**Kick-off: folding cargo drone for mountain supply**

Our customer is a start-up that will carry supplies to huts and work sites without roads. They need a battery-powered, remotely piloted multirotor that folds for transport. The first aircraft must be flying with their crews this season, and they expect to ask for changes after it. Plan for 50 aircraft a year.

What it must do:
- Carry a 50 kg load slung under its centre. The usual load is a box 500 x 500 x 400 mm high, which stays aboard for landing.
- Hover for 15 minutes with that load and land with 20% of the charge left.
- Hold height and land under control, fully loaded, after one drive fails.
- Fit a 5.2 m circle when ready to fly, and 2.0 x 2.0 x 1.25 m when folded, standing on its own gear.
- Weigh no more than 80 kg without batteries, so that four people can lift it.
- Be unfolded by one person without tools, and with no push above 100 N.
- Take a fully loaded landing at 1 m/s on grass, gravel or concrete.
- Fly in rain showers and stand folded in the rain.
- Let the pilot stop every motor from outside the rotors.

It must use the crews' existing batteries: 18 cells, 66.6 V nominal (59.4 to 75.6 V), 30 Ah, 13.5 kg, with a foot of 175 x 165 mm. They are taken out for charging. How many we carry is open.

Crews will repair the aircraft in the field, so a damaged arm or leg must be exchangeable with hand tools.

We have our own machining, sheet-metal and assembly shops. Regular suppliers cover castings, mouldings, extrusions, composites, printed parts, rubber, springs, motors and electronics.

## Design

**What one lost rotor decides**

I start with mass. I budget 62.6 kg for the aircraft without packs, but my piece-by-piece estimate is nearer 72 kg, so I size with that. Four packs add 54 kg and the load 50 kg: 176 kg, or 1,727 N.

Six alternating rotors would be simpler. If one stops, though, balancing pitch and yaw leaves four carrying a quarter of the weight each, 432 N. With eight, the busiest survivor carries 0.177 of it, 305 N. A 56 inch propeller on a direct-drive motor gives about 365 N at its 25 N m peak, so eight works and six does not. In normal hover each rotor gives 216 N and needs about 14.4 N m, against 16 N m rated.

Eight discs of 1,422 mm in one plane, with 30 mm between tips, reach 5.22 m across. That breaks the 5.2 m limit. I let neighbours overlap instead: the rotors stand on a 3,200 mm circle, 1,225 mm apart, with motors alternately above and below the arms. The disc planes are 236 mm apart and the span is 2 x (1,600 + 711) = 4,622 mm. Overlap costs some efficiency, which the hover test must show.

Each controller should draw about 43 A in hover, 344 A in all. Four packs give 120 Ah x 0.8 / 344 A = 16.7 minutes. Three would give about 14, even with the lower mass.

**Folding down beside the legs**

Arms that fold sideways run into each other, because the hinges are only 601 mm apart and the rotors sit 815 mm beyond them. So the arms fold down. The pin is 934 mm above the ground and the pod's nose swings at 917 mm, which leaves 17 mm. That sets the gear's height. The four arms over the skids stop at 93 to 99 degrees, beside the gear.

At peak thrust the hinge sees 365 N x 0.815 m = 297 N m. I put the pin 28 mm below the tube's axis, so thrust closes the two socket faces above it. If the hood's top wall takes all of it, 56 mm from the pin, the force is 5.3 kN, and the 10 mm pin carries 34 MPa in double shear. The latch never carries thrust.

The latch is a lever with an adjustable eye bolt as its link. It goes 4 degrees past dead centre and lands on a pad. About 40 N at the tip should close it against 1.5 kN of preload. There is no second catch.

Bronze flanges in the hinge, pressed by three conical washers, give 30 N m of friction. A folded arm needs 19 N m at most, so it stays where it is put. A level arm needs 36 N m and must be held until it is latched. Lifting it takes (36 + 30) / 0.815 = 81 N at the rotor.

The blades fold along the tube and a foam holder keeps them there. At 2,200 rpm a 320 g blade with its centre of mass near 0.3 m pulls 5.1 kN. Its 10 mm shoulder screw is therefore held in both hub and cap, at 32 MPa in shear.

**Arms, plates and the load**

The arms are bought carbon tube, 50 x 46 mm. At the cradle's outer edge peak thrust gives 365 N x 1.278 m = 466 N m, or 134 MPa. Aluminium of that size would weigh about 1.7 times as much. Anodised sleeves, bonded in at the hinge and motor ends, carry the threads. A ring of 30 mm carbon braces ties the arms together inboard of the hinges.

Each arm's root lies in two milled half-cradles between two octagonal plates. After the weight on the arm is deducted, about 0.4 kN m over 60 mm puts some 6.6 kN into each plate. Two 12 mm pegs pass it on into 2.5 mm plate. Chamfers leave 1.5 mm of that to bear in the lower plate, at 183 MPa. Carbon laminate would be lighter, but 7075 aluminium yields before it breaks in a hard landing.

The load hangs from an M12 eye in a 12 mm aluminium cross, which is bolted through both plates. The packs stand in four trays between pairs of arms, out of the load's way. Each floor has lips 179 mm apart for the 175 mm foot, and slots for a 25 mm cam-buckle strap over the pack. Four of these straps come with each aircraft; the model leaves them out, and its two slack hook-and-loop straps don't replace them.

**Landing gear as spring**

Separate dampers would add pieces to service. I let four 35 x 2 mm legs of 7075 bend instead, by an estimated 35 mm under 3.2 kN each. They store 4 x ½ x 3,200 x 0.035 = 224 J. The aircraft's own weight uses 60 J, and the rest stops 176 kg from 1.3 m/s. There the legs reach 3,200 x sin 22° x 680 / 1,619 = 503 MPa, about the yield of 7075, so 1.3 m/s is the limit; 1 m/s takes some 390 MPa.

This works only if the skids slide apart. If they dig in, the lower plate takes the bending and I expect a limit near 0.55 m/s. Side tubes hold the legs against splaying and pull up to 3.6 kN, so they are bolted through. Their underside is 640 mm up, which leaves room for the box.

**Making 50 of them**

The customer will ask for changes, so I avoid hard tooling for the structure. Sockets, mounts, collars and cradles are milled from 6061. Plates, tray hangers and tray floors are laser-cut, and the floors are bent from 5052. Gear tubes are sawn. The gear's tees are printed in PA12 powder, because each needs two crossing bores and a slit. The canopy is vacuum-formed ASA with 4 degrees of draft. It passes radio signals, so both satellite receivers and the radio sit beneath it. The skid caps are moulded rubber, from a small two-part mould.

Each pod holds a bought 138 x 25 mm stator and magnet ring, two sealed 6003 bearings and a potted 120 A controller on a finned cover. The windings are open to cooling air, so they are varnished, and the hub has drains.

**Leads, assembly and repair**

Each pack feeds a 175 A fuse and one distribution board, which has a 100 A fuse and a latching plug for each arm. A twisted power pair and a signal lead run inside the tubes. Raising an arm frees about 45 mm of lead, and a loose coil in the inner tube takes it up. Slit rubber discs grip the leads and keep water out.

The gear is built first and the centre on the bench, and then the two are bolted together. Inner arms slide into their cradles and are clamped. Each outer arm arrives complete, its plugs pass through to the board, and the hinge pin and latch go in. A damaged outer arm comes off the same way, with hand tools. A leg is held by bolts and clamped fittings.

The arming switch or the radio's relay grounds all eight motor signals through diodes and one stop line. An open contact there would stop nothing, so the radio also sends the stop to the flight controller, which then sets every motor to zero.

The flight controller reads the stop line back. Before arming it sends zero-thrust pulses to one motor after another. While the radio commands a stop, none may show on the line; as the pilot releases it, all eight must appear. Only then can the aircraft be armed. This proves the relay, its lead, the diodes and the command's way to the flight controller. Both ways still hang on the one lead that brings the radio its power and carries its data. If the radio falls silent, the flight controller lands the aircraft and then sets every motor to zero.

**Check against the brief**

- 50 kg load and box: missed, because a swinging box can strike the legs. Hanging still below the side tubes, it has room; thrust to be tested.
- 15 minutes of hover: to be tested; 16.7 estimated. Thin mountain air shortens it, so the customer must name the height.
- One drive lost: to be tested; 305 N needed against 365 N. That takes about 21 N m, above the 16 N m rating, so the aircraft must land soon; how long the windings bear it is to be worked out.
- Ready to fly within 5.2 m: met, 4.62 m.
- Folded: met, about 1.74 m over the blade holders at the widest and 1.08 m high.
- 80 kg without batteries: to be weighed; about 72 kg estimated.
- Unfolding by one person: no tools needed; 81 N at most, to be tested. The pods' 17 mm of ground clearance can be lost on soft or uneven ground, so the aircraft needs a firm, level place until the springs below lift the pods; how far they must is to be worked out.
- Landing at 1 m/s: missed where the skids cannot slide, at about 0.55 m/s. On ground where they slide I expect 1.3 m/s, to be tested.
- Rain: to be tested.
- Stop from outside the rotors: provided by radio in two ways, to be tested. Both need the radio link and the radio's one lead for power and data, and only unplugging the packs isolates the power.
- Existing batteries: met for the foot, 175 mm between lips 179 mm apart, and for lifting out to charge. The controllers take 80 V against a full pack's 75.6 V, but the motors are listed at 70 V: their maker must confirm 75.6 V or supply another winding. Missed for the plug, which has yet to fit our socket.
- 50 a year: not shown. The processes need little tooling, but the hours per aircraft have yet to be set against our shops' capacity.
- Field repair: met for arms and legs, with keys, spanners and a punch.
- Flying this season: open; the changes below and the suppliers' delivery times need a dated plan.

**What comes next**

The model that follows has none of these changes yet, and all five hold up its release:

1. Each latch lever gets a spring catch that snaps shut by itself and opens by hand. Its place is to be worked out, because the blade holder comes within about 4 mm of the closed lever's tip on its way off.
2. An adapter lead must join each pack's plug to our socket. The customer has yet to tell us which plug that is.
3. Upright springs between legs and skids must make landing independent of sliding. They take ½ x 176 x 1² = 88 J plus the weight's work over their stroke; stroke, mass and the lower plate's load are to be worked out, and their height lifts the pods too, but may add no more than 1.25 - 1.08 = 0.17 m to the folded aircraft.
4. Straps from the box to the gear must keep it from swinging into the legs; their pull on the gear is to be worked out. They must leave the skids free to slide apart, by about 35 / tan 22° = 87 mm each when the legs bend fully.
5. The radio needs a second lead for power and data, run apart from the first, so that one break cannot take both ways of stopping.

design.py (build123d, millimetres) builds the pieces and their assembly, and ends with product, the parts list, where each made piece names the folder of its shop programs. Its other words: bodies: what moves as one, the first standing still; joins: how the copies of a body hold; joints: a tree, each at 0 in the pose drawn; stops: copies that meet at the end of a range; loops: pins that close a linkage; cables: drawn only; order: each copy with the way it comes from, and how far; show: about six seconds of the product at work; carries: the load of its use; yearly: how many are made in a year; spec: the ratings, loads, sizes and flows of such a product; drives: what moves each axis; tools: tool points with their payload; balances: it walks, flies, swims or balances. Part 1 of 4:

FILE: design.py
"""Folding eight-rotor cargo drone for a 50 kg load, standing folded on its skids."""

import functools
import math
from collections import namedtuple

from build123d import *


X, Y, Z = Vector(1, 0, 0), Vector(0, 1, 0), Vector(0, 0, 1)
UP = (Align.CENTER, Align.CENTER, Align.MIN)
SIDES = (1, -1)
CORNERS = ((1, 1), (-1, 1), (-1, -1), (1, -1))


def sin(angle):
    return math.sin(math.radians(angle))


def cos(angle):
    return math.cos(math.radians(angle))


def tan(angle):
    return math.tan(math.radians(angle))


def polar(r, angle):
    return r * cos(angle), r * sin(angle)


# ---------------------------------------------------------------- Layout
ARMS = 8
ARM_STEP = 360 / ARMS
ARM_ANGLES = [ARM_STEP * (k + 0.5) for k in range(ARMS)]
ARM_Z = 962
HINGE_R, PIN_DROP, ROTOR_R = 785, 28, 1600
FOLDS = [105, 99, 93, 112, 109, 99, 94, 114]  # each outer arm's angle down from level
MOTOR_UP = [k % 2 == 1 for k in range(ARMS)]  # neighbouring discs overlap, one above the arms and one below
FOLD_LIMIT = 120
OVER_SKID = [abs(sin(a)) > 0.5 for a in ARM_ANGLES]  # these arms fold until their pods meet the gear
DIAGONALS = [45, 135, 225, 315]

# ISO metric coarse threads and their clearance holes
PITCH = {4: 0.7, 5: 0.8, 8: 1.25, 12: 1.75}
CLEAR = {4: 4.5, 5: 5.5, 8: 9}
LEAD = 0.5  # lead-in chamfer of seats and spigots

# kind: drill, flat (a spot face or counterbore), ream (with a lead-in), or tap (depth is the thread's; the core hole runs on by 3 pitches)
Bore = namedtuple("Bore", "at way d depth kind", defaults=["drill"])

# ---------------------------------------------------------------- Arm tubes
TUBE_D, TUBE_BORE, SEAT_D = 50, 46, 50.1
SLEEVE_D, SLEEVE_BORE, SLEEVE_L, SLEEVE_SCREW = 45.6, 42, 54, 18  # a bond line of 0.2
BAND_BORE, BAND_Z = 37, (12, 24)
LEAD_SEAL_D, LEAD_SEAL_T, HINGE_SEAL_D, HINGE_SEAL_T, LEAD_GRIP_D, LEAD_GRIP_T, SEAL_SLIT = 44, 16, 33, 4, 48, 8, 0.5
ARM_LEADS, LEAD_TWIST = [(6.3, 7), (6.3, -7), (3.5, 0)], 120  # plus, minus and signal: diameter, and y in the tube; the length of one twist
SLEEVE_HOLES = [Bore((0, s * SLEEVE_D / 2, SLEEVE_SCREW), -s * Y, 4, 6.5, "tap") for s in SIDES]
INNER_START = 188

# ---------------------------------------------------------------- Centre body
PLATE_FLAT, PLATE_T, HALF_GAP = 330, 2.5, 28.5
PLATE_FACE = HALF_GAP + PLATE_T
TOP_OPENING, EYE_OPENING = 120, 30
WINDOW_R, WINDOW_SIZE, ARM_WINDOW = 268, (48, 90), (78, 54)
CLAMP_R, CLAMP_W, CLAMP_T, CLAMP_BOLT, CLAMP_RAIL, CLAMP_SPLIT = (205, 315), 78, 14, 32, 2.5, 0.1
PEG_SEAT, SPIGOT_SEAT, SPIGOT_H, PEG_PLAY = 12, 10, 3, 0.05
CLAMP_HOLES = [
    *[Bore((r, s * CLAMP_BOLT, HALF_GAP), -Z, CLEAR[5], HALF_GAP + SPIGOT_H) for r in CLAMP_R for s in SIDES],
    *[Bore((r, -CLAMP_BOLT, CLAMP_SPLIT), Z, SPIGOT_SEAT, SPIGOT_H + 0.5, "flat") for r in CLAMP_R], Bore((CLAMP_R[0], 0, PLATE_FACE), -Z, 5, 8, "tap")]
CLAMP_BOLTS = [tuple(Vector(r, s * CLAMP_BOLT).rotate(Axis.Z, a))[:2] for a in ARM_ANGLES for r in CLAMP_R for s in SIDES]
SPACER_D, SPACER_PILOT, SPACER_PILOT_H = 16, 12, 2
POST_X, POST_Y, POST_BACK, POST_W = 320, 55, 6, 10
POST_BOLTS = [(sx * POST_X, sy * POST_Y) for sx, sy in CORNERS]
LOAD_SQUARE, SPIDER_T, SPIDER_ARM, SPIDER_HUB = 200, 12, 20, 70
LOAD_BOLTS, EYE_THREAD = [(sx * LOAD_SQUARE / 2, sy * LOAD_SQUARE / 2) for sx, sy in CORNERS], 20.5
SPIDER_HOLES = [Bore((0, 0, SPIDER_T), -Z, 12, SPIDER_T + 4, "tap"), *[Bore((*p, SPIDER_T), -Z, CLEAR[8], SPIDER_T) for p in LOAD_BOLTS]]
BOARD_FLAT, BOARD_T, BOARD_LIFT, BOARD_POST_R = 110, 3, 14, 106
QUARTERS = [90 * k for k in range(4)]
BOARD_POSTS = [polar(BOARD_POST_R, a) for a in QUARTERS]
BOARD_TOP = BOARD_LIFT + BOARD_T - HALF_GAP
ARM_FUSE_R, ARM_FUSE_SIZE, ARM_FUSE_PITCH, ARM_FUSE_PIN = 70, (46, 18, 20), 30, 5.3
ARM_SOCKET_R, ARM_SOCKET_SIZE, ARM_PLUG_IN, ARM_PLUG_OUT = 96, (26, 28, 14), 14, 18
ARM_PIN_R, ARM_PIN_Y, ARM_PIN = ARM_SOCKET_R + 6, 7, 5.3
TERMINAL_R, TERMINAL_Y, TERMINAL_SIZE, TERMINAL_PIN = 88, 12, (18, 18, 20), 10  # plus and minus of each pack, on its diagonal
HARNESS_R, SIGNAL_AT = 60, (90, 9)  # the signal plugs of each quarter
STOP_R, SENSE_AT, AVIONICS_AT = 52, (0, 28), (11, -26)  # the other plugs on the board
PACK_SOCKET_R, PACK_SOCKET_SIZE, PACK_SOCKET_SCREW, PACK_POLE_Y = 203, (20, 44), 28, 11
FUSE_AT, FUSE_SIZE, FUSE_SCREW, FUSE_LEAD_AT, FUSE_LEAD_HOLE = (156, 21), (60, 22, 24), 22, (210, 14), 22  # along each diagonal
DECK_SIZE, DECK_T, DAMPER_H = (280, 100), 2, 20
DAMPERS = [(sx * 131, sy * 38) for sx, sy in CORNERS]
MASTS, MAST_H = [(s * 270, 0) for s in SIDES], 38  # as far from the main leads as the canopy allows
RADIO_AT, REGULATORS_AT = (0, 148), [(s * 35, -142) for s in SIDES]
SWITCH_AT, SWITCH_D = (313, 0), 12

# ---------------------------------------------------------------- Canopy (heights from the arm plane)
CANOPY_FLAT, CANOPY_CORNER, CANOPY_DRAFT, CANOPY_HEM, CANOPY_WALL, CANOPY_EDGE = 348, 40, 4, -37, 2.2, 5
SHOULDER, SHOULDER_BLEND = [(380, 33), (295, 48), (0, 54)], 40  # y, z from the rim inward
RIDGE = [(215, 10), (164, 104), (136, 107), (129, 102), (84, 104), (74, 113), (0, 114)]  # y, z at the crest
RIDGE_CREST, RIDGE_ARCH, RIDGE_BLEND, RIDGE_SETBACK, VALLEY_BLEND = 25, 1350, 6, 3, 10
NOTCH_R = 31
POST_NOSE = CANOPY_FLAT - CANOPY_WALL / cos(CANOPY_DRAFT) + CANOPY_HEM * tan(CANOPY_DRAFT) - POST_X
POST_WAY = Vector(cos(CANOPY_DRAFT), 0, sin(CANOPY_DRAFT))
POST_HOLES = [Bore((0, 0, HALF_GAP), -Z, CLEAR[5], 2 * HALF_GAP), Bore((POST_NOSE, 0, 0), -POST_WAY, 4, 11, "tap")]
POST_PLACES = [Pos(x, y) * Rot(0, 0, 0 if x > 0 else 180) for x, y in POST_BOLTS]

# ---------------------------------------------------------------- Brace ring
COLLAR_R, COLLAR_L, COLLAR_D, COLLAR_SPLIT = 684, 40, 57, 0.5
COLLAR_FLANGE, COLLAR_TOP, COLLAR_SCREW, COLLAR_BLEND = 7, 38, (11, 33), 5.5
FORK_AT, FORK_R, FORK_GAP, FORK_FLOOR, FORK_H = (-12, 39), 8, 8.2, 29.5, 18
COLLAR_HOLES = [
    *[Bore((s * COLLAR_SCREW[0], 18, COLLAR_SCREW[1]), -Y, 8, 18 - COLLAR_FLANGE, "flat") for s in SIDES],
    *[Bore((s * COLLAR_SCREW[0], COLLAR_FLANGE, COLLAR_SCREW[1]), -Y, CLEAR[4], COLLAR_FLANGE) for s in SIDES],
    *[Bore((s * COLLAR_SCREW[0], COLLAR_SPLIT, -COLLAR_SCREW[1]), Y, 4, 9, "tap") for s in SIDES],
    Bore((*FORK_AT, FORK_H / 2), -Z, 5.1, FORK_H)]
BRACE_R, BRACE_HALF, _ = Vector(COLLAR_R + FORK_AT[0], -FORK_AT[1]).rotate(Axis.Z, ARM_STEP / 2)
BRACE_D, BRACE_BORE = 30, 27
CUP_D, CUP_SEAT, CUP_FACE, CUP_FLOOR, CUP_MOUTH, CUP_CHAMFER, EYE_R, EYE_T = 34, 30.15, 10, 13, 42, 1.5, 7, 8
BRACE_END_HOLES = [Bore((0, 0, EYE_T / 2), -Z, 5.1, EYE_T)]

# ---------------------------------------------------------------- Fold hinge (x along the arm from the pin, z from the tube's axis)
SOCKET_D, SOCKET_END, SOCKET_FLOOR, BLOCK_HALF, BLOCK_EDGE, STOP_X = 57, 78, 24, 31, 3, 18
KEEL_W, KEEL_DROP, KEEL_BLEND, KEEL_L, PINCH_X, PINCH_DROP = 16, 11.5, 7.5, 22, 67, 5.5
SLIT_W, SLIT_SAW, SLIT_END, SLIT_DROP = 1.5, 63, 58, KEEL_DROP + 10
HOOD_BACK, HOOD_POCKET, HOOD_HALF, HOOD_CORNER, EAR_R = -25, -19, 25, 5.5, 12
HINGE_PLAY = 0.1  # across the hood, and between the cheeks, until the nut is drawn up
VENT_X, VENT_W, VENT_Z = (-38, -52), 2, 24
DASH_X, DASH_SAW, DASH_DEPTH = -17, 63, 2
CHEEK_OUT, CHEEK_IN, CHEEK_TOP, CHEEK_KNEE, FLANGE_END, LEAD_WAY_D = 23.5, 16.5, 22, 14, 33, 32
CHEEK = [(-15, 8), (-3, CHEEK_TOP)]  # x, z of its back corners
BUSH_SEAT, BUSH_D, BUSH_BORE, BUSH_FLANGE, BUSH_L, HINGE_SPACER_D = 14, 14.04, 10.05, 2 * EAR_R, 9, 20
BUSH_FLANGE_T = HOOD_HALF - CHEEK_OUT - HINGE_PLAY / 2
PIN_D, PIN_L, WASHER_T = 10, 70, 1.6
DISC_D, DISC_BORE, DISC_T, DISC_H, DISCS = 23, 10.5, 2.5, 2.95, 3  # DIN 6796 for M10, 3.2 high when free
LATCH_Z, LEVER_X, LINK_X, LUG_R, LUG_HALF, LINK_GAP = 39, 9, 27, 6, 10, 6.4
LATCH_PIN, LATCH_TIGHT, LATCH_FREE = 5, 4.97, 5.03
LEVER_ARM, OVER_CENTRE, LINK_SET = 85, 4, 0.4
LINK_L = LEVER_ARM - (LINK_X - LEVER_X) + LINK_SET  # from the eye to the trunnion; its nuts are set half a turn beyond touch at dead centre
LEVER_TAIL, LEVER_TIP, LEVER_UNDER, LEVER_TOP, LEVER_RIB = -14, 116, 12, 15, 6
LEVER_HEAD, LEVER_HALF, LEVER_INSIDE, LEVER_NECK = 20, 14, 10.2, (30, 44)
LEVER_BOSS_R, LEVER_FLANKS, LEVER_TAPER = 7.5, (60, 45), (18, 1.8)  # the boss's inner and outer slope; length and drop of the tip's bevel
LEVER_PAD_X, LEVER_PAD_Z = (13, 23), LUG_R + (LINK_X - LEVER_X) * sin(OVER_CENTRE)  # lands on the moving socket's lug
LINK_T, LINK_EYE, LINK_BOLT_L, LINK_THREAD_L = 6, 6, 75, 55  # DIN 444 LB, M5
TRUNNION_SEAT, TRUNNION_D, TRUNNION_FLATS, TRUNNION_FLAT_L = 10, 9.95, 8.5, 12
FIXED_SCREW_X, MOVING_SCREW_X = SLEEVE_SCREW - SLEEVE_L - SOCKET_FLOOR, SOCKET_FLOOR + SLEEVE_SCREW
SCREW_SEAT = 28


def pinch_holes(x, ring):
    """Spot face, clearance hole and M5 thread across the slit keel under a ring of that radius."""
    z = -ring - PINCH_DROP
    return [Bore((x, 16, z), -Y, 10, 16 - KEEL_W / 2, "flat"), Bore((x, KEEL_W / 2, z), -Y, CLEAR[5], KEEL_W / 2), Bore((x, 0, z), -Y, 5, 12, "tap")]


def side_holes(x, ring, seat):
    """Spot faces and holes for the M4 screws that clock a tube in its socket."""
    return [bore for s in SIDES for bore in (Bore((x, s * ring, 0), -s * Y, 10, ring - seat, "flat"), Bore((x, s * seat, 0), -s * Y, CLEAR[4], 5))]


FIXED_HOLES = [
    *pinch_holes(-PINCH_X, SOCKET_D / 2), *side_holes(FIXED_SCREW_X, SOCKET_D / 2, SCREW_SEAT),
    Bore((0, -BLOCK_HALF, -PIN_DROP), Y, PIN_D + 0.02, 2 * BLOCK_HALF, "ream"), Bore((LEVER_X, LUG_HALF, LATCH_Z), -Y, LATCH_FREE, 2 * LUG_HALF, "ream")]
MOVING_HOLES = [
    *pinch_holes(PINCH_X, SOCKET_D / 2), *side_holes(MOVING_SCREW_X, SOCKET_D / 2, SCREW_SEAT),
    Bore((0, CHEEK_OUT, -PIN_DROP), -Y, BUSH_SEAT, 2 * CHEEK_OUT, "ream"), Bore((LINK_X, LUG_HALF, LATCH_Z), -Y, LATCH_TIGHT, 2 * LUG_HALF, "ream")]
LEVER_HOLES = [Bore((x, LEVER_HALF, 0), -Y, d, 2 * LEVER_HALF, "ream") for x, d in ((0, LATCH_TIGHT), (LEVER_ARM, TRUNNION_SEAT))]
TRUNNION_HOLES = [Bore((TRUNNION_FLATS / 2, 0, 0), -X, 5.1, TRUNNION_FLATS)]

# ---------------------------------------------------------------- Motor pod (x from the rotor axis, z toward the motor)
MOUNT_MOUTH, MOUNT_FLOOR, MOUNT_RING, MOUNT_DECK, MOUNT_BASE, MOUNT_KEEL_END = -80, -18, 30, 34, -32, -36
MOUNT_PLAN, MOUNT_CORNER = [(-24, 48), (58, 48), (100, 25)], (7, 50, 12)
MOUNT_STEP_X, MOUNT_SHOULDER, MOUNT_FLARE_Z = -68, 37, (4, 26)  # behind this step the clamp's shoulders flare out to the motor
NOSE_RIB, NOSE_POCKET, NOSE_Z, NOSE_DEPTH = 3, 14, (-16, 28), 7
CAVITY_PLAN, CAVITY_CORNER, CAVITY_ROOF = [(-14, 45), (57, 45), (90, 27)], (8, 47, 8), 29.5
HUB_BOSS_D, HUB_BOSS_END = 11, 17  # they keep the hub screws' holes blind, so that no water runs down them
MOUNT_PINCH_X, MOUNT_SLIT_END, MOUNT_SCREW_SEAT = (-70, -47), -52, 29.5
MOUNT_SCREW_X = MOUNT_FLOOR - SLEEVE_SCREW
PILOT_D, PILOT_H, KEY_HOLE, PHASE_X, PHASE_HOLE, GROOVE_W = 43, 2, 25, 61, 20, 4
PILOT_SEAT, PILOT_DEPTH, GROOVE_DEPTH = PILOT_D + 0.05, PILOT_H + 0.5, 5
PHASE_D, PHASE_LEADS = 6.3, [polar(4.5, 120 * k) for k in range(3)]
HUB_SCREWS = [polar(35, a) for a in DIAGONALS]
COVER_SCREWS = [(x, s * y) for x, y in ((-19, 35), (95, 14)) for s in SIDES]
GASKET_T, GASKET_GAP, COVER_BOSS_D = 1, 0.8, 6.5  # four bosses stop the cover with the gasket squeezed 20%
COVER_TOP = MOUNT_BASE - GASKET_GAP
LAMP_SCREWS = [(s * 22, 25) for s in SIDES]  # y, z
MOUNT_HOLES = [
    *[bore for x in MOUNT_PINCH_X for bore in pinch_holes(x, MOUNT_RING)], *side_holes(MOUNT_SCREW_X, MOUNT_RING + 2, MOUNT_SCREW_SEAT),
    *[Bore((x, y, MOUNT_DECK), -Z, 5, 12, "tap") for x, y in HUB_SCREWS],
    Bore((0, 0, MOUNT_DECK), -Z, KEY_HOLE, 6), Bore((PHASE_X, 0, MOUNT_DECK), -Z, PHASE_HOLE, 6),
    *[Bore((x, y, COVER_TOP), Z, 4, 10, "tap") for x, y in COVER_SCREWS],
    *[Bore((MOUNT_MOUTH, y, z), X, 4, 11, "tap") for y, z in LAMP_SCREWS]]
COVER_T, FIN_H, FIN_T, FIN_PITCH, FINS, FIN_X = 2, 12, 1.5, 8.5, 9, (-12, 78)
COVER_HOLES = [Bore((x, y, -COVER_T), Z, CLEAR[4], COVER_T) for x, y in COVER_SCREWS]
ESC_X, ESC_SIZE = 38, (70, 62, 24)
MOTOR_D, HUB_FLANGE, HUB_FLOOR, HUB_SHOULDER_D, HUB_RIM, HUB_TOP = 149, 36.5, 39, 99, 76, 83
STATOR_D, STATOR_BORE, STATOR_Z, STATOR_H, SLOTS, COIL_END = 138, 96, 50, 25, 36, 6
RING_BORE, RING_Z, MAGNETS, MAGNET_BORE = 145, (41, 88), 42, 139
BEARING_BORE, BEARING_D, BEARING_W, BEARING_LANDS, BEARING_STOP_D = 17, 35, 10, (22.8, 23), 31  # 6003
BEARING_Z, BEARING_SEAT = (44, HUB_TOP - BEARING_W), BEARING_D - 0.016  # M7; the rings go in with retaining compound, which holds them when the hub is hot
SPACER_COLLAR_D, SPACER_COLLAR_L, SPACER_BORE = BEARING_STOP_D - 0.8, 4, BEARING_BORE + 0.2
HUB_SPOKES, HUB_WINDOW, HUB_SPOKE_W, WINDOW_CORNER = 8, (22.5, 45.5), 3, 5.5
HUB_HOLES = [*[Bore((x, y, HUB_FLOOR), -Z, CLEAR[5], HUB_FLOOR - MOUNT_DECK) for x, y in HUB_SCREWS], Bore((PHASE_X, 0, HUB_FLANGE), -Z, PHASE_HOLE, HUB_FLANGE - MOUNT_DECK)]
DRAIN_D = 5  # one from each pocket of the hub
HUB_DRAINS = [Bore((*polar(HUB_SHOULDER_D / 2, a), HUB_FLOOR + DRAIN_D / 2 + 0.1), -X.rotate(Axis.Z, a), DRAIN_D, 6) for a in range(0, 360, 360 // HUB_SPOKES)]
BASE_VENTS, BASE_VENT, BASE_RIB = 8, (54, 70), 28  # air and rain pass the windings and leave through the hub's flange
BELL_UNDER, BELL_SPIGOT, BELL_LIP, BELL_CROWN, BELL_BOSS_D, BELL_TOP, BELL_FOOT_D = 84, 144.9, 90, 93, 44, 100, 22
BELL_SPOKES, BELL_WINDOW, BELL_SPOKE_W = 6, (29, 67), 11
PROP_SCREWS = [polar(16, a) for a in DIAGONALS]  # four M5 on a 32 circle
BELL_HOLES = [Bore((x, y, BELL_TOP), -Z, 5, BELL_TOP - BELL_UNDER + 2, "tap") for x, y in PROP_SCREWS]
SHAFT_SEAT, SHAFT_PRESS, SHAFT_HEAD_D, SHAFT_HEAD_H, SHAFT_THREAD = 17.01, 17.04, 21, 3, 18  # k5 in the bearings
SHAFT_HOLLOW_D, SHAFT_HOLLOW_L = 10, 28  # under the propeller's cap
SHAFT_END = BEARING_Z[0] + 0.5  # short of the lower ring's face, so that the end washer clamps the stack
END_WASHER_D, END_WASHER_T = 22, 3
LAMP_DEPTH, LAMP_HALF, LAMP_Z, LENS_Z, LENS_DEPTH, LENS_WALL = 12, 28, (18, 64), 33, 18, 2
LAMP_BOARD, LAMP_BOARD_T, LAMP_EAR = (46, 22), 1.6, 5
LAMP_MID = (LENS_Z + LAMP_Z[1]) / 2

# ---------------------------------------------------------------- Propeller
PIVOT_R, PROP_R, STOWED = 45, 711, 92
PROP_HUB_R, PROP_HUB_T, PROP_BOSS, PROP_CAP_T, FRICTION_T, FRICTION_D = 20, 12, 20, 5, 1, 34
ROOT_R, ROOT_T, BLADE_PIN, BLADE_BORE, BLADE_PIN_L = 20, 10, 10, 10.3, 20
PROP_GAP, PROP_SEAT = ROOT_T + 2 * FRICTION_T, SHAFT_HEAD_D + 0.05
BLADE_Z = BELL_TOP + PROP_HUB_T + PROP_GAP / 2
PROP_HUB_HOLES = [
    *[Bore((x, y, PROP_HUB_T + PROP_GAP), -Z, CLEAR[5], PROP_HUB_T + PROP_GAP) for x, y in PROP_SCREWS],
    *[bore for s in SIDES for bore in (Bore((0, s * PIVOT_R, PROP_HUB_T), -Z, BLADE_PIN + 0.1, 4, "flat"), Bore((0, s * PIVOT_R, PROP_HUB_T), -Z, 8, PROP_HUB_T, "tap"))]]
PROP_CAP_HOLES = [*[Bore((x, y, PROP_CAP_T), -Z, CLEAR[5], PROP_CAP_T) for x, y in PROP_SCREWS], *[Bore((0, s * PIVOT_R, PROP_CAP_T), -Z, BLADE_PIN + 0.1, PROP_CAP_T) for s in SIDES]]
# from the pivot: station, leading edge, trailing edge, thickness, pitch angle, droop
BLADE = [(9, 16, -16, 8, 0, 0), (26, 19, -19, 8, 0, 0), (45, 25, -28, 8, 5, 0), (70, 36, -45, 8, 12, 0), (100, 45, -59, 8, 17, 0), (140, 48, -63, 8, 18, 0),
         (190, 47, -61, 7.5, 17, 0), (250, 44, -57, 7, 15, 0), (320, 40, -52, 6.5, 12.5, 0), (400, 35, -45, 5.5, 10.5, 0), (480, 30, -38, 4.5, 9, 0),
         (550, 25, -32, 4, 8, -1), (600, 20, -27, 3.5, 7, -4), (640, 13, -24, 3, 7, -9), (PROP_R - PIVOT_R, 4, -23, 2.5, 6.5, -14)]
AEROFOIL = [(0, 0), (0.03, 0.36), (0.1, 0.7), (0.3, 1), (0.55, 0.85), (0.8, 0.48), (0.95, 0.2), (1, 0)]  # along the chord, share of the thickness
CAMBER = 0.035
HOLDER_T, HOLDER_X = 15, [470, 390, 390, 480, 385, 345, 290, 400]
HOLDER_TWIST, BLADE_SKEW = [0, 0, 0, 0, 0, -9, -9, 0], [0, 0, 0, 0, 0, -2.5, -2, 0]
HOLDER_FREE, HOLDER_LIFT = 130, 400  # where it has left the blades' tips and the latch lever passes it; and how far it is then taken from the tube
HOLDER_OUTLINE = [(-93, 154), (-92, 80), (-76, -30), (8, -62), (44, -52), (50, -28), (0, -14), (0, 14), (66, 30), (92, 80), (93, 154)]  # y, z: a hook that opens to one side
HOLDER_WINDOW, HOLDER_GRIP, HOLDER_TEETH = (158, 48, 117), 47, (70, 115, 160, 205, 250)

# ---------------------------------------------------------------- Battery trays (in the frame of an arm)
HANGER_R, HANGER_T, HANGER_RING, HANGER_FACE, HANGER_LEG = (386, 580), 8, 30, 39, 10
TRAY_TOP, TRAY_BOTTOM, TRAY_T, TRAY_END = 29, -114, 3, 7
TRAY_SCREW_Z = (20, -96)
HANGER_PINCH_Z, HANGER_LUG = -35, (-9, -41)
HANGER_HOLES = [
    Bore((0, HANGER_LUG[0], HANGER_PINCH_Z), Y, CLEAR[4], -HANGER_LUG[0]), Bore((0, 0, HANGER_PINCH_Z), Y, 4, 10, "tap"),
    *[Bore((0, HANGER_FACE, z), -Y, 4, HANGER_LEG + 2, "tap") for z in TRAY_SCREW_Z], Bore((0, HANGER_FACE - HANGER_LEG / 2, TRAY_BOTTOM), Z, 4, 9, "tap")]
TRAY_MID = sum(HANGER_R) / 2
TRAY_WINDOW, TRAY_SLOT, TRAY_WINDOW_X = (76, 26, -52), (56, 4, -22), 46  # length, height, z
TRAY_SIDE = [1 if k % 2 == 0 else -1 for k in range(ARMS)]
FLOOR_EDGE, FLOOR_T, FLOOR_BEND = 24, 2, 2
PACK_FOOT, LIP_H, LIP_X, LIP_HALF = (175, 165), 15, (376, 555), (86, 165)  # the insides of the two lips, and half their lengths
FLOOR_WINDOW, FLOOR_SLOT = (110, 120), (32, 5)
FLOOR_SCREWS = [(v.X, s * v.Y) for s in SIDES for v in (Vector(r, HANGER_LEG / 2 - HANGER_FACE).rotate(Axis.Z, ARM_STEP / 2) for r in HANGER_R)]
STRAP_W, STRAP_T, STRAP_R = 25, 1.5, 462
STRAP_SAG = {2: -22, 4: 26}  # by the first arm of its tray

# ---------------------------------------------------------------- Landing gear (z up the leg from the skid)
SKID_Y, SKID_Z, SKID_L, LEG_X, LEG_LEAN = 548, 22, 930, 197, 22
LEG_D, LEG_WALL, SKID_WALL, TIE_D, TIE_WALL = 35, 2, 1.5, 25, 1.5
CAP_L, CAP_END = 70, 4
LEG_RUN = (ARM_Z - PLATE_FACE - SKID_Z) / cos(LEG_LEAN)
CROSS_AT, SIDE_AT = 630, 680
TEE_WALL, TEE_PLAY, TEE_WEB, TEE_SLIT, TEE_EAR = 3.5, 0.3, 15, 2, 5.5
Tee = namedtuple("Tee", "run branch length floor reach angle branch_wall bolt_room", defaults=[TEE_WALL, TEE_EAR])
SKID_TEE, CROSS_TEE = Tee(LEG_D, LEG_D, 70, 20, 68, 90), Tee(LEG_D, TIE_D, 48, 20, 52, 90)
SIDE_TEE, STAY_TEE = Tee(LEG_D, TIE_D, 48, 27, 68, 90 + LEG_LEAN, branch_wall=8, bolt_room=6.5), Tee(TIE_D, TIE_D, 36, 15, 45, 90)
BRACE_TEE, BRACE_EAR = Tee(BRACE_D, TIE_D, 32, 18, 46, 90), (9, -23)
BRACKET_W, BRACKET_D, BRACKET_L, BRACKET_NECK, BRACKET_FLOOR, BRACKET_SEAT = 43, 42, 70, 28, 24, LEG_D + 0.2
BRACKET_EAR, BRACKET_BOLT, LEG_BOLT, BRACKET_HOLLOW = (86, 26, SPIDER_T), 33, 50, (26, 11)
PLUMB = Z.rotate(Axis.X, LEG_LEAN)  # upright, as a leg sees it
BRACKET_HOLES = [Bore((BRACKET_D / 2, 0, -LEG_BOLT), -X, CLEAR[5], BRACKET_D), *[Bore((s * BRACKET_BOLT, 0, 0), -PLUMB, CLEAR[8], BRACKET_EAR[2]) for s in SIDES]]
LEG_L = LEG_RUN - BRACKET_FLOOR - SKID_TEE.floor
LEG_HOLES = [Bore((LEG_D / 2, 0, z - SKID_TEE.floor), -X, CLEAR[5], LEG_D) for z in (SIDE_AT, LEG_RUN - LEG_BOLT)]
LEG_BOLTS = [(sx * LEG_X + s * BRACKET_BOLT, sy * (SKID_Y - LEG_RUN * sin(LEG_LEAN))) for sx, sy in CORNERS for s in SIDES]
CROSS_L = 2 * (LEG_X - CROSS_TEE.floor)
SIDE_L = 2 * (SKID_Y - SIDE_AT * sin(LEG_LEAN) - SIDE_TEE.floor)
TIE_BOLT_R, TIE_BOSS_D, TIE_BOSS_L = (41, 56), 13, 43  # the side tubes keep the legs from splaying, so they are bolted through
TIE_BOLT_AT = [polar(r, SIDE_TEE.angle) for r in (0, *TIE_BOLT_R)]  # the first, on the leg's neutral axis, keeps the tee from riding up
SIDE_HOLES = [Bore((TIE_D / 2, 0, SIDE_L / 2 + s * (SIDE_L / 2 + SIDE_TEE.floor - r)), -X, CLEAR[5], TIE_D) for s in SIDES for r in TIE_BOLT_R]
STAY_FOOT = Vector(0, CROSS_AT * sin(LEG_LEAN) - SKID_Y, SKID_Z + CROSS_AT * cos(LEG_LEAN))
STAY_RUN = Vector(0, -BRACE_R, ARM_Z) - STAY_FOOT
STAY_L = STAY_RUN.length - STAY_TEE.floor - BRACE_TEE.floor

# Holes of the centre plates
PEG_HOLES = [Bore((*polar(r, a), PLATE_T), -Z, PEG_SEAT, PLATE_T, "ream") for a in ARM_ANGLES for r in CLAMP_R]
FRAME_BOLTS, PLATE_BOLTS = LOAD_BOLTS + LEG_BOLTS, CLAMP_BOLTS + POST_BOLTS
PACK_SCREWS = [tuple(Vector(PACK_SOCKET_R, s * PACK_SOCKET_SCREW).rotate(Axis.Z, a))[:2] for a in DIAGONALS for s in SIDES]
FUSE_SCREWS = [tuple(Vector(FUSE_AT[0] + s * FUSE_SCREW, FUSE_AT[1]).rotate(Axis.Z, a))[:2] for a in DIAGONALS for s in SIDES]
FUSE_LEADS = [tuple(Vector(FUSE_LEAD_AT).rotate(Axis.Z, a))[:2] for a in DIAGONALS]
TOP_SCREWS = DAMPERS + MASTS + FUSE_SCREWS
TOP_HOLES = [Bore((*p, PLATE_T), -Z, d, PLATE_T) for d, places in ((CLEAR[5], PLATE_BOLTS), (CLEAR[8], FRAME_BOLTS), (CLEAR[4], TOP_SCREWS), (FUSE_LEAD_HOLE, FUSE_LEADS)) for p in places]
BOTTOM_HOLES = [Bore((*p, PLATE_T), -Z, d, PLATE_T) for d, places in ((CLEAR[5], PLATE_BOLTS), (SPACER_PILOT + 0.2, FRAME_BOLTS), (CLEAR[4], BOARD_POSTS + PACK_SCREWS)) for p in places]
DECK_HOLES = [Bore((*p, DECK_T), -Z, CLEAR[4], DECK_T) for p in DAMPERS]
TRAY_SIDE_HOLES = [Bore((r - TRAY_MID, z, TRAY_T / 2), -Z, CLEAR[4], TRAY_T) for r in HANGER_R for z in TRAY_SCREW_Z]
TRAY_FLOOR_HOLES = [Bore((*p, FLOOR_T), -Z, CLEAR[4], FLOOR_T) for p in FLOOR_SCREWS]


# ================================================================ Features that many pieces share
def facing(at, way):
    """A place whose z points along way."""
    return Plane(Vector(at), z_dir=way).location


def cut_holes(bores):
    """Sinks the holes into the part that is being built."""
    for bore in dict.fromkeys(b._replace(at=None, way=None) for b in bores):
        with Locations(*[facing(b.at, b.way) for b in bores if b[2:] == bore[2:]]):
            Cylinder(bore.d / 2, bore.depth, align=UP, mode=Mode.SUBTRACT)
            if bore.kind == "tap":
                Cylinder((bore.d - PITCH[bore.d]) / 2, bore.depth + 3 * PITCH[bore.d], align=UP, mode=Mode.SUBTRACT)
            if bore.kind == "ream":
                Cone(bore.d / 2 + LEAD, bore.d / 2, LEAD, align=UP, mode=Mode.SUBTRACT)


def cut_seat(at, way, d, depth):
    """A round seat with its lead-in."""
    with Locations(facing(at, way)):
        Cylinder(d / 2, depth, align=UP, mode=Mode.SUBTRACT)
        Cone(d / 2 + LEAD, d / 2, LEAD, align=UP, mode=Mode.SUBTRACT)


def slab(x, y, z, mode=Mode.ADD):
    """A block between two values on each axis."""
    with Locations((sum(x) / 2, sum(y) / 2, sum(z) / 2)):
        Box(*(abs(b - a) for a, b in (x, y, z)), mode=mode)


def outline(points, radius=0, plane=Plane.XY):
    """A polygon with rounded corners, as a sketch on that plane."""
    area = sum(a[0] * b[1] - a[1] * b[0] for a, b in zip(points, points[1:] + points[:1]))
    with BuildSketch(plane) as sketch:
        Polygon(*(points if area > 0 else points[::-1]), align=None)
        if radius:
            fillet(sketch.vertices(), radius)
    return sketch.sketch


def mirrored(half):
    """One side's (x, y) points, and their images across the x axis."""
    return [*half, *[(x, -y) for x, y in half[::-1]]]


def near(sketch, *points):
    """The sketch's corners that lie nearest to the points."""
    return [sketch.vertices().sort_by_distance(Vector(p))[0] for p in points]


def turned(profile):
    """The (radius, z) outline of a round piece, as a sketch to revolve about z."""
    return outline(profile, plane=Plane.XZ)


def keeled_ring(ring, x, deck=None):
    """Section of a tube socket across x: a ring with a keel for the pinch screw, and a flat deck if it has one."""
    with BuildSketch(Plane.YZ.offset(x)) as section:
        Circle(ring)
        Rectangle(KEEL_W, ring + KEEL_DROP, align=(Align.CENTER, Align.MAX))
        fillet(near(section, *[(s * KEEL_W / 2, 1 - ring) for s in SIDES]), KEEL_BLEND)
        if deck:
            Rectangle(2 * ring, deck, align=(Align.CENTER, Align.MIN))
            chamfer(near(section, *[(s * ring, deck) for s in SIDES]), BLOCK_EDGE)
    return section.sketch


def spoked_windows(count, radii, spoke, z):
    """Rounded windows between straight spokes; the first one lies on +x."""
    with BuildSketch(Plane.XY.offset(z)) as windows:
        Circle(radii[1])
        Circle(radii[0], mode=Mode.SUBTRACT)
        with PolarLocations(radii[1], count, start_angle=180 / count):
            Rectangle(2 * radii[1], spoke, mode=Mode.SUBTRACT)
        fillet(windows.vertices().filter_by(lambda v: abs(v.Y) > 1e-6), WINDOW_CORNER)
    return windows.sketch


def lead_disc(d, thickness):
    """A rubber disc round an arm's leads. It is slit, so that it goes on after their plugs are through; its seat squeezes the slit shut."""
    with BuildPart() as disc:
        Cylinder(d / 2, thickness, align=UP)
        cut_holes([Bore((0, y, 0), Z, lead, thickness) for lead, y in ARM_LEADS])
        slab((-SEAL_SLIT / 2, SEAL_SLIT / 2), (ARM_LEADS[1][1], d), (0, thickness), Mode.SUBTRACT)
    return disc.part


def plain_tube(d, bore, length, holes=()):
    with BuildPart() as tube:
        with BuildSketch():
            Circle(d / 2)
            if bore:
                Circle(bore / 2, mode=Mode.SUBTRACT)
        extrude(amount=length)
        cut_holes(holes)
    return tube.part


# ================================================================ Centre body
def centre_plate_outline():
    with BuildSketch() as plate:
        RegularPolygon(PLATE_FLAT, ARMS, major_radius=False, rotation=ARM_STEP / 2)
        fillet(plate.vertices(), CANOPY_CORNER)
        with PolarLocations(sum(CLAMP_R) / 2, ARMS, start_angle=ARM_ANGLES[0]):
            RectangleRounded(*ARM_WINDOW, 12, mode=Mode.SUBTRACT)
    return plate.sketch


# Each arm pushes 6.6 kN into the plates at full thrust: 60 MPa, and a third of what buckles the top one. A leg's 3.2 kN bend the lower one to 390 MPa.
def make_top_plate():
    with BuildPart() as plate:
        extrude(centre_plate_outline(), PLATE_T)
        with BuildSketch() as opening:  # reaches the board's plugs
            RegularPolygon(TOP_OPENING, ARMS, major_radius=False, rotation=ARM_STEP / 2)
            fillet(opening.vertices(), 20)
            with PolarLocations(WINDOW_R, 2, start_angle=90):
                RectangleRounded(*WINDOW_SIZE, 15)
        extrude(amount=PLATE_T, mode=Mode.SUBTRACT)
        cut_holes(TOP_HOLES + PEG_HOLES)
    return plate.part


def make_bottom_plate():
    """It keeps spray from the board: the root clamps box in its windows, and the load spider covers its eye"""
    with BuildPart() as plate:
        extrude(centre_plate_outline(), PLATE_T)
        with BuildSketch():
            Circle(EYE_OPENING / 2)
            with PolarLocations(PACK_SOCKET_R, 4, start_angle=DIAGONALS[0]):
                RectangleRounded(PACK_SOCKET_SIZE[0] + 1, PACK_SOCKET_SIZE[1] + 1, 4)
            with Locations(SWITCH_AT):
                Circle(SWITCH_D / 2 + 0.1)
        extrude(amount=PLATE_T, mode=Mode.SUBTRACT)
        cut_holes(BOTTOM_HOLES + PEG_HOLES)
    return plate.part


def make_root_clamp():
    """Half of an arm's cradle, with x from the aircraft's centre. The tube bears in two saddles, and the rails between them carry its moment.
    Pegs pass the shear into the plate, and spigots into the other half. The bolts close the split and no more, which squeezes the tube by 0.2"""
    ends = (CLAMP_R[0] - CLAMP_T / 2, CLAMP_R[1] + CLAMP_T / 2)
    with BuildPart() as clamp:
        with BuildSketch(Plane.XY.offset(CLAMP_SPLIT)):
            with Locations((sum(ends) / 2, 0)):
                RectangleRounded(ends[1] - ends[0], CLAMP_W, 2)
                RectangleRounded(ends[1] - ends[0] - 2 * CLAMP_T, CLAMP_W - 2 * CLAMP_RAIL, 7.5, mode=Mode.SUBTRACT)
        extrude(amount=HALF_GAP - CLAMP_SPLIT)
        peg, spigot = (PEG_SEAT - PEG_PLAY) / 2, (SPIGOT_SEAT - PEG_PLAY) / 2
        with Locations(*[(r, 0, HALF_GAP) for r in CLAMP_R]):
            Cylinder(peg, PLATE_T, align=UP)
        with Locations(*[(r, CLAMP_BOLT, CLAMP_SPLIT - SPIGOT_H) for r in CLAMP_R]):
            Cylinder(spigot, SPIGOT_H, align=UP)
        levels = clamp.edges().filter_by(GeomType.CIRCLE).group_by(Axis.Z)
        chamfer(levels[0] + levels[-1], LEAD)
        cut_seat((ends[1], 0, 0), -X, TUBE_D, ends[1] - ends[0])
        cut_holes(CLAMP_HOLES)
    return clamp.part


def make_spacer():
    """Stands on its pilot in the lower plate"""
    bore, pilot, r = CLEAR[8] / 2, SPACER_PILOT / 2, SPACER_D / 2
    with BuildPart() as spacer:
        revolve(turned([(bore, -SPACER_PILOT_H), (pilot - LEAD, -SPACER_PILOT_H), (pilot, LEAD - SPACER_PILOT_H), (pilot, 0), (r, 0), (r, 2 * HALF_GAP), (bore, 2 * HALF_GAP)]), Axis.Z)
    return spacer.part


def make_canopy_post():
    """A spacer whose nose follows the canopy's skirt and takes its screw"""
    lean = HALF_GAP * tan(CANOPY_DRAFT)
    with BuildPart() as post:
        side = [(-POST_BACK, -HALF_GAP), (POST_NOSE + lean, -HALF_GAP), (POST_NOSE - lean, HALF_GAP), (-POST_BACK, HALF_GAP)]
        extrude(outline(side, plane=Plane.XZ), POST_W / 2, both=True)
        cut_holes(POST_HOLES)
    return post.part


def make_load_spider():
    """Leads the load from the eye bolt into both plates"""
    with BuildPart() as spider:
        with BuildSketch() as plan:
            for angle in DIAGONALS[:2]:
                SlotCenterToCenter(LOAD_SQUARE * math.sqrt(2), SPIDER_ARM, rotation=angle)
            fillet(plan.vertices().filter_by(lambda v: math.hypot(v.X, v.Y) < SPIDER_ARM), SPIDER_HUB / 2)
        extrude(amount=SPIDER_T)
        cut_holes(SPIDER_HOLES)
    return spider.part


def make_deck():
    """Stiff against its dampers, on which it swings at 13 Hz: half the rotors' speed in hover, and a quarter of their blades' beat"""
    with BuildPart() as deck:
        with BuildSketch():
            RectangleRounded(*DECK_SIZE, 12)
            with GridLocations(170, 0, 2, 1):
                RectangleRounded(44, 60, 10, mode=Mode.SUBTRACT)
        extrude(amount=DECK_T)
        cut_holes(DECK_HOLES)
    return deck.part


def make_power_board():
    with BuildPart() as board:
        with BuildSketch():
            RegularPolygon(BOARD_FLAT, ARMS, major_radius=False)
            with Locations(*BOARD_POSTS):
                Circle(4.3 / 2, mode=Mode.SUBTRACT)
            with PolarLocations(TERMINAL_R, 4, start_angle=DIAGONALS[0]), GridLocations(0, 2 * TERMINAL_Y, 1, 2):
                Circle(TERMINAL_PIN / 2, mode=Mode.SUBTRACT)
            with PolarLocations(ARM_FUSE_R, ARMS, start_angle=ARM_ANGLES[0]), GridLocations(ARM_FUSE_PITCH, 0, 2, 1):
                Circle(ARM_FUSE_PIN / 2, mode=Mode.SUBTRACT)
            with PolarLocations(ARM_PIN_R, ARMS, start_angle=ARM_ANGLES[0]), GridLocations(0, 2 * ARM_PIN_Y, 1, 2):
                Circle(ARM_PIN / 2, mode=Mode.SUBTRACT)
        extrude(amount=BOARD_T)
    return board.part


def roof_section(half, blend, bottom, inset, plane):
    """A symmetric, blended section of the canopy's roof, drawn in by inset."""
    top = [*half[:-1], *[(-y, z) for y, z in half[::-1]]]
    with BuildSketch(plane) as section:
        Polygon(*top, (-half[0][0], bottom), (half[0][0], bottom), align=None)
        fillet(near(section, *top[1:-1]), blend)
        if inset:
            offset(amount=-inset, kind=Kind.INTERSECTION)
    return section.sketch


def within_skirt(roof, inset, bottom, setback=0):
    """What lies of a roof inside the drafted octagonal skirt, with a rounded rim."""
    flare = (CANOPY_HEM - bottom) * tan(CANOPY_DRAFT) - inset / cos(CANOPY_DRAFT) - setback
    with BuildPart() as body:
        with BuildSketch(Plane.XY.offset(bottom)) as plan:
            RegularPolygon(CANOPY_FLAT + flare, ARMS, major_radius=False, rotation=ARM_STEP / 2)
            fillet(plan.vertices(), CANOPY_CORNER + flare)
        extrude(amount=RIDGE[-1][1] + 5 - bottom, taper=CANOPY_DRAFT)
        add(roof, mode=Mode.INTERSECT)
        skirt = body.faces().filter_by(lambda face: abs(face.normal_at().Z - sin(CANOPY_DRAFT)) < 0.01)
        fillet([edge for edge in skirt.edges() if sum(edge in face.edges() for face in skirt) == 1 and edge.center().Z > bottom + 1], CANOPY_EDGE - inset)
    return body.part


@functools.cache
def canopy_body(inset, bottom):
    """The canopy's outside as one solid, or, drawn in by its wall, the room inside."""
    arch = Axis((RIDGE_CREST, 0, RIDGE[-1][1] - RIDGE_ARCH), Y)
    with BuildPart() as shoulder:
        extrude(roof_section(SHOULDER, SHOULDER_BLEND, bottom - 20, inset, Plane.YZ), SHOULDER[0][0], both=True)
    with BuildPart() as ridge:
        revolve(roof_section(RIDGE, RIDGE_BLEND, -10, inset, Plane.YZ.offset(RIDGE_CREST)).rotate(arch, -20), arch, 40)
    with BuildPart() as body:
        add(within_skirt(shoulder.part, inset, bottom))
        add(within_skirt(ridge.part, inset, 20, RIDGE_SETBACK))
        flanks = body.faces().filter_by(lambda face: abs(face.normal_at().Y) > 0.8 and face.normal_at().Z > 0.3)
        fillet([face.edges().filter_by(lambda edge: edge.length > CANOPY_FLAT).sort_by(Axis.Z)[0] for face in flanks], VALLEY_BLEND + inset)
    return body.part


def canopy_screws():
    """Where the screws' heads bear on the skirt."""
    return [place * facing(POST_NOSE * X + CANOPY_WALL * POST_WAY, POST_WAY) for place in POST_PLACES]


def make_canopy():
    with BuildPart() as canopy:
        add(canopy_body(0, CANOPY_HEM))
        add(canopy_body(CANOPY_WALL, CANOPY_HEM - 5), mode=Mode.SUBTRACT)
        for angle in ARM_ANGLES:
            with BuildSketch(Plane.YZ.rotated((0, 0, angle)).offset(PLATE_FLAT)):
                with Locations((0, CANOPY_HEM)):
                    SlotCenterToCenter(-2 * CANOPY_HEM, 2 * NOTCH_R, rotation=90)
            extrude(amount=60, mode=Mode.SUBTRACT)
        with Locations(*canopy_screws()):
            Cylinder(CLEAR[4] / 2, 4 * CANOPY_WALL, mode=Mode.SUBTRACT)
    return canopy.part


# ================================================================ Arms and braces
def cross_holes(*stations):
    return [Bore((0, TUBE_D / 2, z), -Y, CLEAR[4], TUBE_D) for z in stations]


INNER_L = HINGE_R - SOCKET_FLOOR - INNER_START
OUTER_L = ROTOR_R - HINGE_R + MOUNT_FLOOR - SOCKET_FLOOR
BRACE_L = 2 * (BRACE_HALF - CUP_FLOOR)


def make_inner_tube():
    root = Bore((TUBE_D / 2, 0, CLAMP_R[0] - INNER_START), -X, 5.1, TUBE_D)  # the root screws' tips place and clock the arm here
    return plain_tube(TUBE_D, TUBE_BORE, INNER_L, [root, *cross_holes(INNER_L - SLEEVE_L + SLEEVE_SCREW)])


def make_outer_tube():
    return plain_tube(TUBE_D, TUBE_BORE, OUTER_L, cross_holes(SLEEVE_SCREW, OUTER_L - SLEEVE_SCREW))


def make_brace_tube():
    return plain_tube(BRACE_D, BRACE_BORE, BRACE_L)


def make_tube_sleeve():
    """Anodised, and bonded into a tube's end with glass beads in the epoxy, so that it touches no carbon.
    The threads in its thick band take the side screws, which go in while the epoxy is wet and so clock it"""
    with BuildPart() as sleeve:
        Cylinder(SLEEVE_D / 2, SLEEVE_L, align=UP)
        chamfer(sleeve.edges().filter_by(GeomType.CIRCLE), LEAD)
        Cylinder(BAND_BORE / 2, SLEEVE_L, align=UP, mode=Mode.SUBTRACT)
        cut_holes([Bore((0, 0, 0), Z, SLEEVE_BORE, BAND_Z[0]), Bore((0, 0, SLEEVE_L), -Z, SLEEVE_BORE, SLEEVE_L - BAND_Z[1]), *SLEEVE_HOLES])
    return sleeve.part


def make_lead_seal():
    """Squeezed with silicone grease into the pod's sleeve, against its band. It shuts the tube and grips the leads,
    and its other end fills the mount's bore, which stops the rain that runs down the tube's seat"""
    return lead_disc(LEAD_SEAL_D, LEAD_SEAL_T)


def make_hinge_seal():
    """Squeezed into the moving socket: it keeps rain out of a folded arm, and the leads off the metal's edge"""
    return lead_disc(HINGE_SEAL_D, HINGE_SEAL_T)


def make_lead_grip():
    """Squeezed into the inner tube's root: it takes the fold's push and pull off the plugs"""
    return lead_disc(LEAD_GRIP_D, LEAD_GRIP_T)

def make_collar():
    """Half of a brace collar, with the fork for one brace."""
    with BuildPart() as collar:
        with BuildSketch(Plane.YZ) as section:
            Circle(COLLAR_D / 2)
            Rectangle(2 * COLLAR_FLANGE, 2 * COLLAR_TOP)
            fillet(near(section, *[(COLLAR_FLANGE, s * (COLLAR_D / 2 - 1)) for s in SIDES]), COLLAR_BLEND)
            Rectangle(FORK_AT[1] + FORK_R, FORK_H, align=(Align.MIN, Align.CENTER))
            fillet(near(section, *[(COLLAR_D / 2 - 1, s * FORK_H / 2) for s in SIDES]), COLLAR_BLEND)
            Circle(SEAT_D / 2, mode=Mode.SUBTRACT)
            split(bisect_by=Plane.YZ.offset(COLLAR_SPLIT))
        extrude(amount=COLLAR_L / 2, both=True)
        with BuildSketch() as beside_fork:
            with Locations((0, COLLAR_D / 2)):
                Rectangle(COLLAR_L, COLLAR_D, align=(Align.CENTER, Align.MIN))
            with Locations((FORK_AT[0], 0)):
                SlotCenterToCenter(2 * FORK_AT[1], 2 * FORK_R, rotation=90, mode=Mode.SUBTRACT)
            fillet(near(beside_fork, (FORK_AT[0] + FORK_R, COLLAR_D / 2)), COLLAR_BLEND)
        extrude(amount=COLLAR_TOP, both=True, mode=Mode.SUBTRACT)
        slab((-COLLAR_L, COLLAR_L), (FORK_FLOOR, COLLAR_D), (-FORK_GAP / 2, FORK_GAP / 2), Mode.SUBTRACT)
        cut_holes(COLLAR_HOLES)
    return collar.part


def make_brace_end():
    """A cup that is bonded on the brace, with an eye for the collar's fork."""
    with BuildPart() as end:
        with BuildSketch(Plane.YZ.offset(CUP_FACE)):
            Circle(CUP_D / 2)
        extrude(amount=CUP_MOUTH - CUP_FACE)
        chamfer(end.edges().filter_by(GeomType.CIRCLE).sort_by(Axis.X)[0], CUP_CHAMFER)
        with BuildSketch():
            SlotCenterPoint((CUP_FACE / 2, 0), (CUP_FACE, 0), 2 * EYE_R)
        extrude(amount=EYE_T / 2, both=True)
        cut_seat((CUP_MOUTH, 0, 0), -X, CUP_SEAT, CUP_MOUTH - CUP_FLOOR)
        cut_holes(BRACE_END_HOLES)
    return end.part


# ================================================================ Fold hinge and latch
def hinge_block(x):
    """Section of the square part of both sockets."""
    with BuildSketch(Plane.YZ.offset(x)) as section:
        Rectangle(2 * BLOCK_HALF, 2 * BLOCK_HALF)
        chamfer(section.vertices().group_by(Axis.Y)[-1], BLOCK_EDGE)
    return section.sketch


def latch_lug(x):
    with BuildSketch(Plane.XZ) as lug:
        with Locations((x, BLOCK_HALF)):
            SlotCenterToCenter(2 * (LATCH_Z - BLOCK_HALF), 2 * LUG_R, rotation=90)
        split(bisect_by=Plane.XZ.offset(-BLOCK_HALF), keep=Keep.BOTTOM)
    return lug.sketch


def keel_relief(way, start):
    """What is cut from a socket's keel between its block and the pinch lug."""
    end, ring = way * (SOCKET_END - KEEL_L), SOCKET_D / 2
    with BuildSketch(Plane.XZ) as relief:
        with Locations(((start + end) / 2, -ring)):
            RectangleRounded(abs(end - start), 30, KEEL_BLEND, align=(Align.CENTER, Align.MAX))
    return relief.sketch


def pinch_slit(end, ring):
    """The cut of a slitting saw whose arbor runs in under a socket's keel as far as x = end."""
    with BuildSketch(Plane.XZ) as slit:
        SlotCenterPoint((2 * end, -ring - SLIT_DROP), (end, -ring - SLIT_DROP), SLIT_SAW)
    return slit.sketch


def heel(x=None):
    """The hood's underside, from the pin, at x or where it leaves the ear: the moving socket meets it at the end of the fold."""
    corner = Vector(STOP_X, PIN_DROP - BLOCK_HALF).rotate(Axis.Z, -FOLD_LIMIT)
    start = corner.normalized().rotate(Axis.Z, math.degrees(math.acos(EAR_R / corner.length))) * EAR_R
    return tuple(start if x is None else start + (corner - start) * (x - start.X) / (corner.X - start.X))[:2]


def make_fixed_socket():
    """On the inner tube: a hood, open below, whose mouth is the flight stop."""
    with BuildPart() as socket:
        extrude(keeled_ring(SOCKET_D / 2, -SOCKET_END), SOCKET_END + HOOD_BACK)
        extrude(hinge_block(HOOD_BACK), STOP_X - HOOD_BACK)
        slab((HOOD_BACK, STOP_X), (-BLOCK_HALF, BLOCK_HALF), (-2 * PIN_DROP, 0))
        with BuildSketch(Plane.XZ.shift_origin((0, 0, -PIN_DROP))) as below_ear:
            Polygon(heel(), heel(HOOD_BACK), (HOOD_BACK, -PIN_DROP), (STOP_X, -PIN_DROP), (STOP_X, 14), (EAR_R, 5), (EAR_R, 0), align=None)
            Circle(EAR_R, mode=Mode.SUBTRACT)
            fillet(near(below_ear, (EAR_R, 5)), KEEL_BLEND)
        extrude(amount=BLOCK_HALF, both=True, mode=Mode.SUBTRACT)
        extrude(latch_lug(LEVER_X), LUG_HALF, both=True)
        extrude(keel_relief(-1, HOOD_BACK), BLOCK_HALF, both=True, mode=Mode.SUBTRACT)
        with BuildSketch(Plane.YZ.offset(HOOD_POCKET)):
            with Locations((0, HOOD_HALF)):
                RectangleRounded(2 * HOOD_HALF, 80, HOOD_CORNER, align=(Align.CENTER, Align.MAX))
        extrude(amount=STOP_X - HOOD_POCKET, mode=Mode.SUBTRACT)
        cut_seat((-SOCKET_END, 0, 0), X, SEAT_D, SOCKET_END - SOCKET_FLOOR)
        cut_seat((HOOD_POCKET, 0, 0), -X, SLEEVE_BORE, SOCKET_FLOOR)
        extrude(pinch_slit(-SLIT_END, SOCKET_D / 2), SLIT_W / 2, both=True, mode=Mode.SUBTRACT)
        for x in VENT_X:
            slab((x, x + VENT_W), (-BLOCK_HALF, BLOCK_HALF), (VENT_Z, BLOCK_HALF), Mode.SUBTRACT)
        with Locations(facing((DASH_X, 0, BLOCK_HALF - DASH_DEPTH + DASH_SAW / 2), X)):
            Cylinder(DASH_SAW / 2, VENT_W, align=UP, mode=Mode.SUBTRACT)
        cut_holes(FIXED_HOLES)
    return socket.part


def make_moving_socket():
    """On the outer tube: two cheeks turn in the hood, and the leads pass between them."""
    with BuildPart() as socket:
        extrude(keeled_ring(SOCKET_D / 2, FLANGE_END), SOCKET_END - FLANGE_END)
        extrude(hinge_block(STOP_X), FLANGE_END - STOP_X)
        extrude(latch_lug(LINK_X), LUG_HALF, both=True)
        with BuildSketch(Plane.XZ) as cheek:
            Polygon((STOP_X, CHEEK_TOP), *CHEEK[::-1], (-EAR_R, -PIN_DROP), (EAR_R, -PIN_DROP), (EAR_R, -BLOCK_HALF), (STOP_X, -BLOCK_HALF), align=None)
            with Locations((0, -PIN_DROP)):
                Circle(EAR_R)
            Polygon((0, -PIN_DROP), (EAR_R * cos(-45), EAR_R * sin(-45) - PIN_DROP), (CHEEK_KNEE, -BLOCK_HALF), (CHEEK_KNEE, -PIN_DROP), align=None)
            fillet(near(cheek, (CHEEK_KNEE, -BLOCK_HALF)), KEEL_BLEND)
            fillet(near(cheek, *CHEEK), 10)
        extrude(amount=CHEEK_OUT, both=True)
        slab((-SOCKET_END, STOP_X), (-CHEEK_IN, CHEEK_IN), (-SOCKET_END, BLOCK_HALF), Mode.SUBTRACT)
        slab((STOP_X, FLANGE_END), (-LINK_GAP / 2, LINK_GAP / 2), (BLOCK_HALF, SOCKET_END), Mode.SUBTRACT)
        cut_seat((SOCKET_END, 0, 0), -X, SEAT_D, SOCKET_END - SOCKET_FLOOR)
        with Locations(facing((STOP_X, 0, 0), X)):
            Cylinder(LEAD_WAY_D / 2, SOCKET_FLOOR, align=UP, mode=Mode.SUBTRACT)
        extrude(keel_relief(1, FLANGE_END - BLOCK_EDGE), BLOCK_HALF, both=True, mode=Mode.SUBTRACT)
        extrude(pinch_slit(SLIT_END, SOCKET_D / 2), SLIT_W / 2, both=True, mode=Mode.SUBTRACT)
        cut_holes(MOVING_HOLES)
        cut_seat((0, -CHEEK_OUT, -PIN_DROP), Y, BUSH_SEAT, LEAD)
    return socket.part


def make_hinge_bush():
    """Its flange is the fold's friction face; the locknut is set until the arm turns at 30 N m"""
    r, bore, rim = BUSH_D / 2, BUSH_BORE / 2, BUSH_FLANGE / 2
    with BuildPart() as bush:
        revolve(turned([
            (bore + LEAD, BUSH_FLANGE_T), (rim - LEAD, BUSH_FLANGE_T), (rim, BUSH_FLANGE_T - LEAD), (rim, 0), (r, 0), (r, LEAD - BUSH_L), (r - LEAD, -BUSH_L),
            (bore + LEAD, -BUSH_L), (bore, LEAD - BUSH_L), (bore, BUSH_FLANGE_T - LEAD)]), Axis.Z)
    return bush.part


def make_hinge_spacer():
    """Rides on the bushes' ends, and carries the locknut's pull from cheek to cheek"""
    return plain_tube(HINGE_SPACER_D, BUSH_SEAT + 0.5, 2 * CHEEK_IN - HINGE_PLAY)
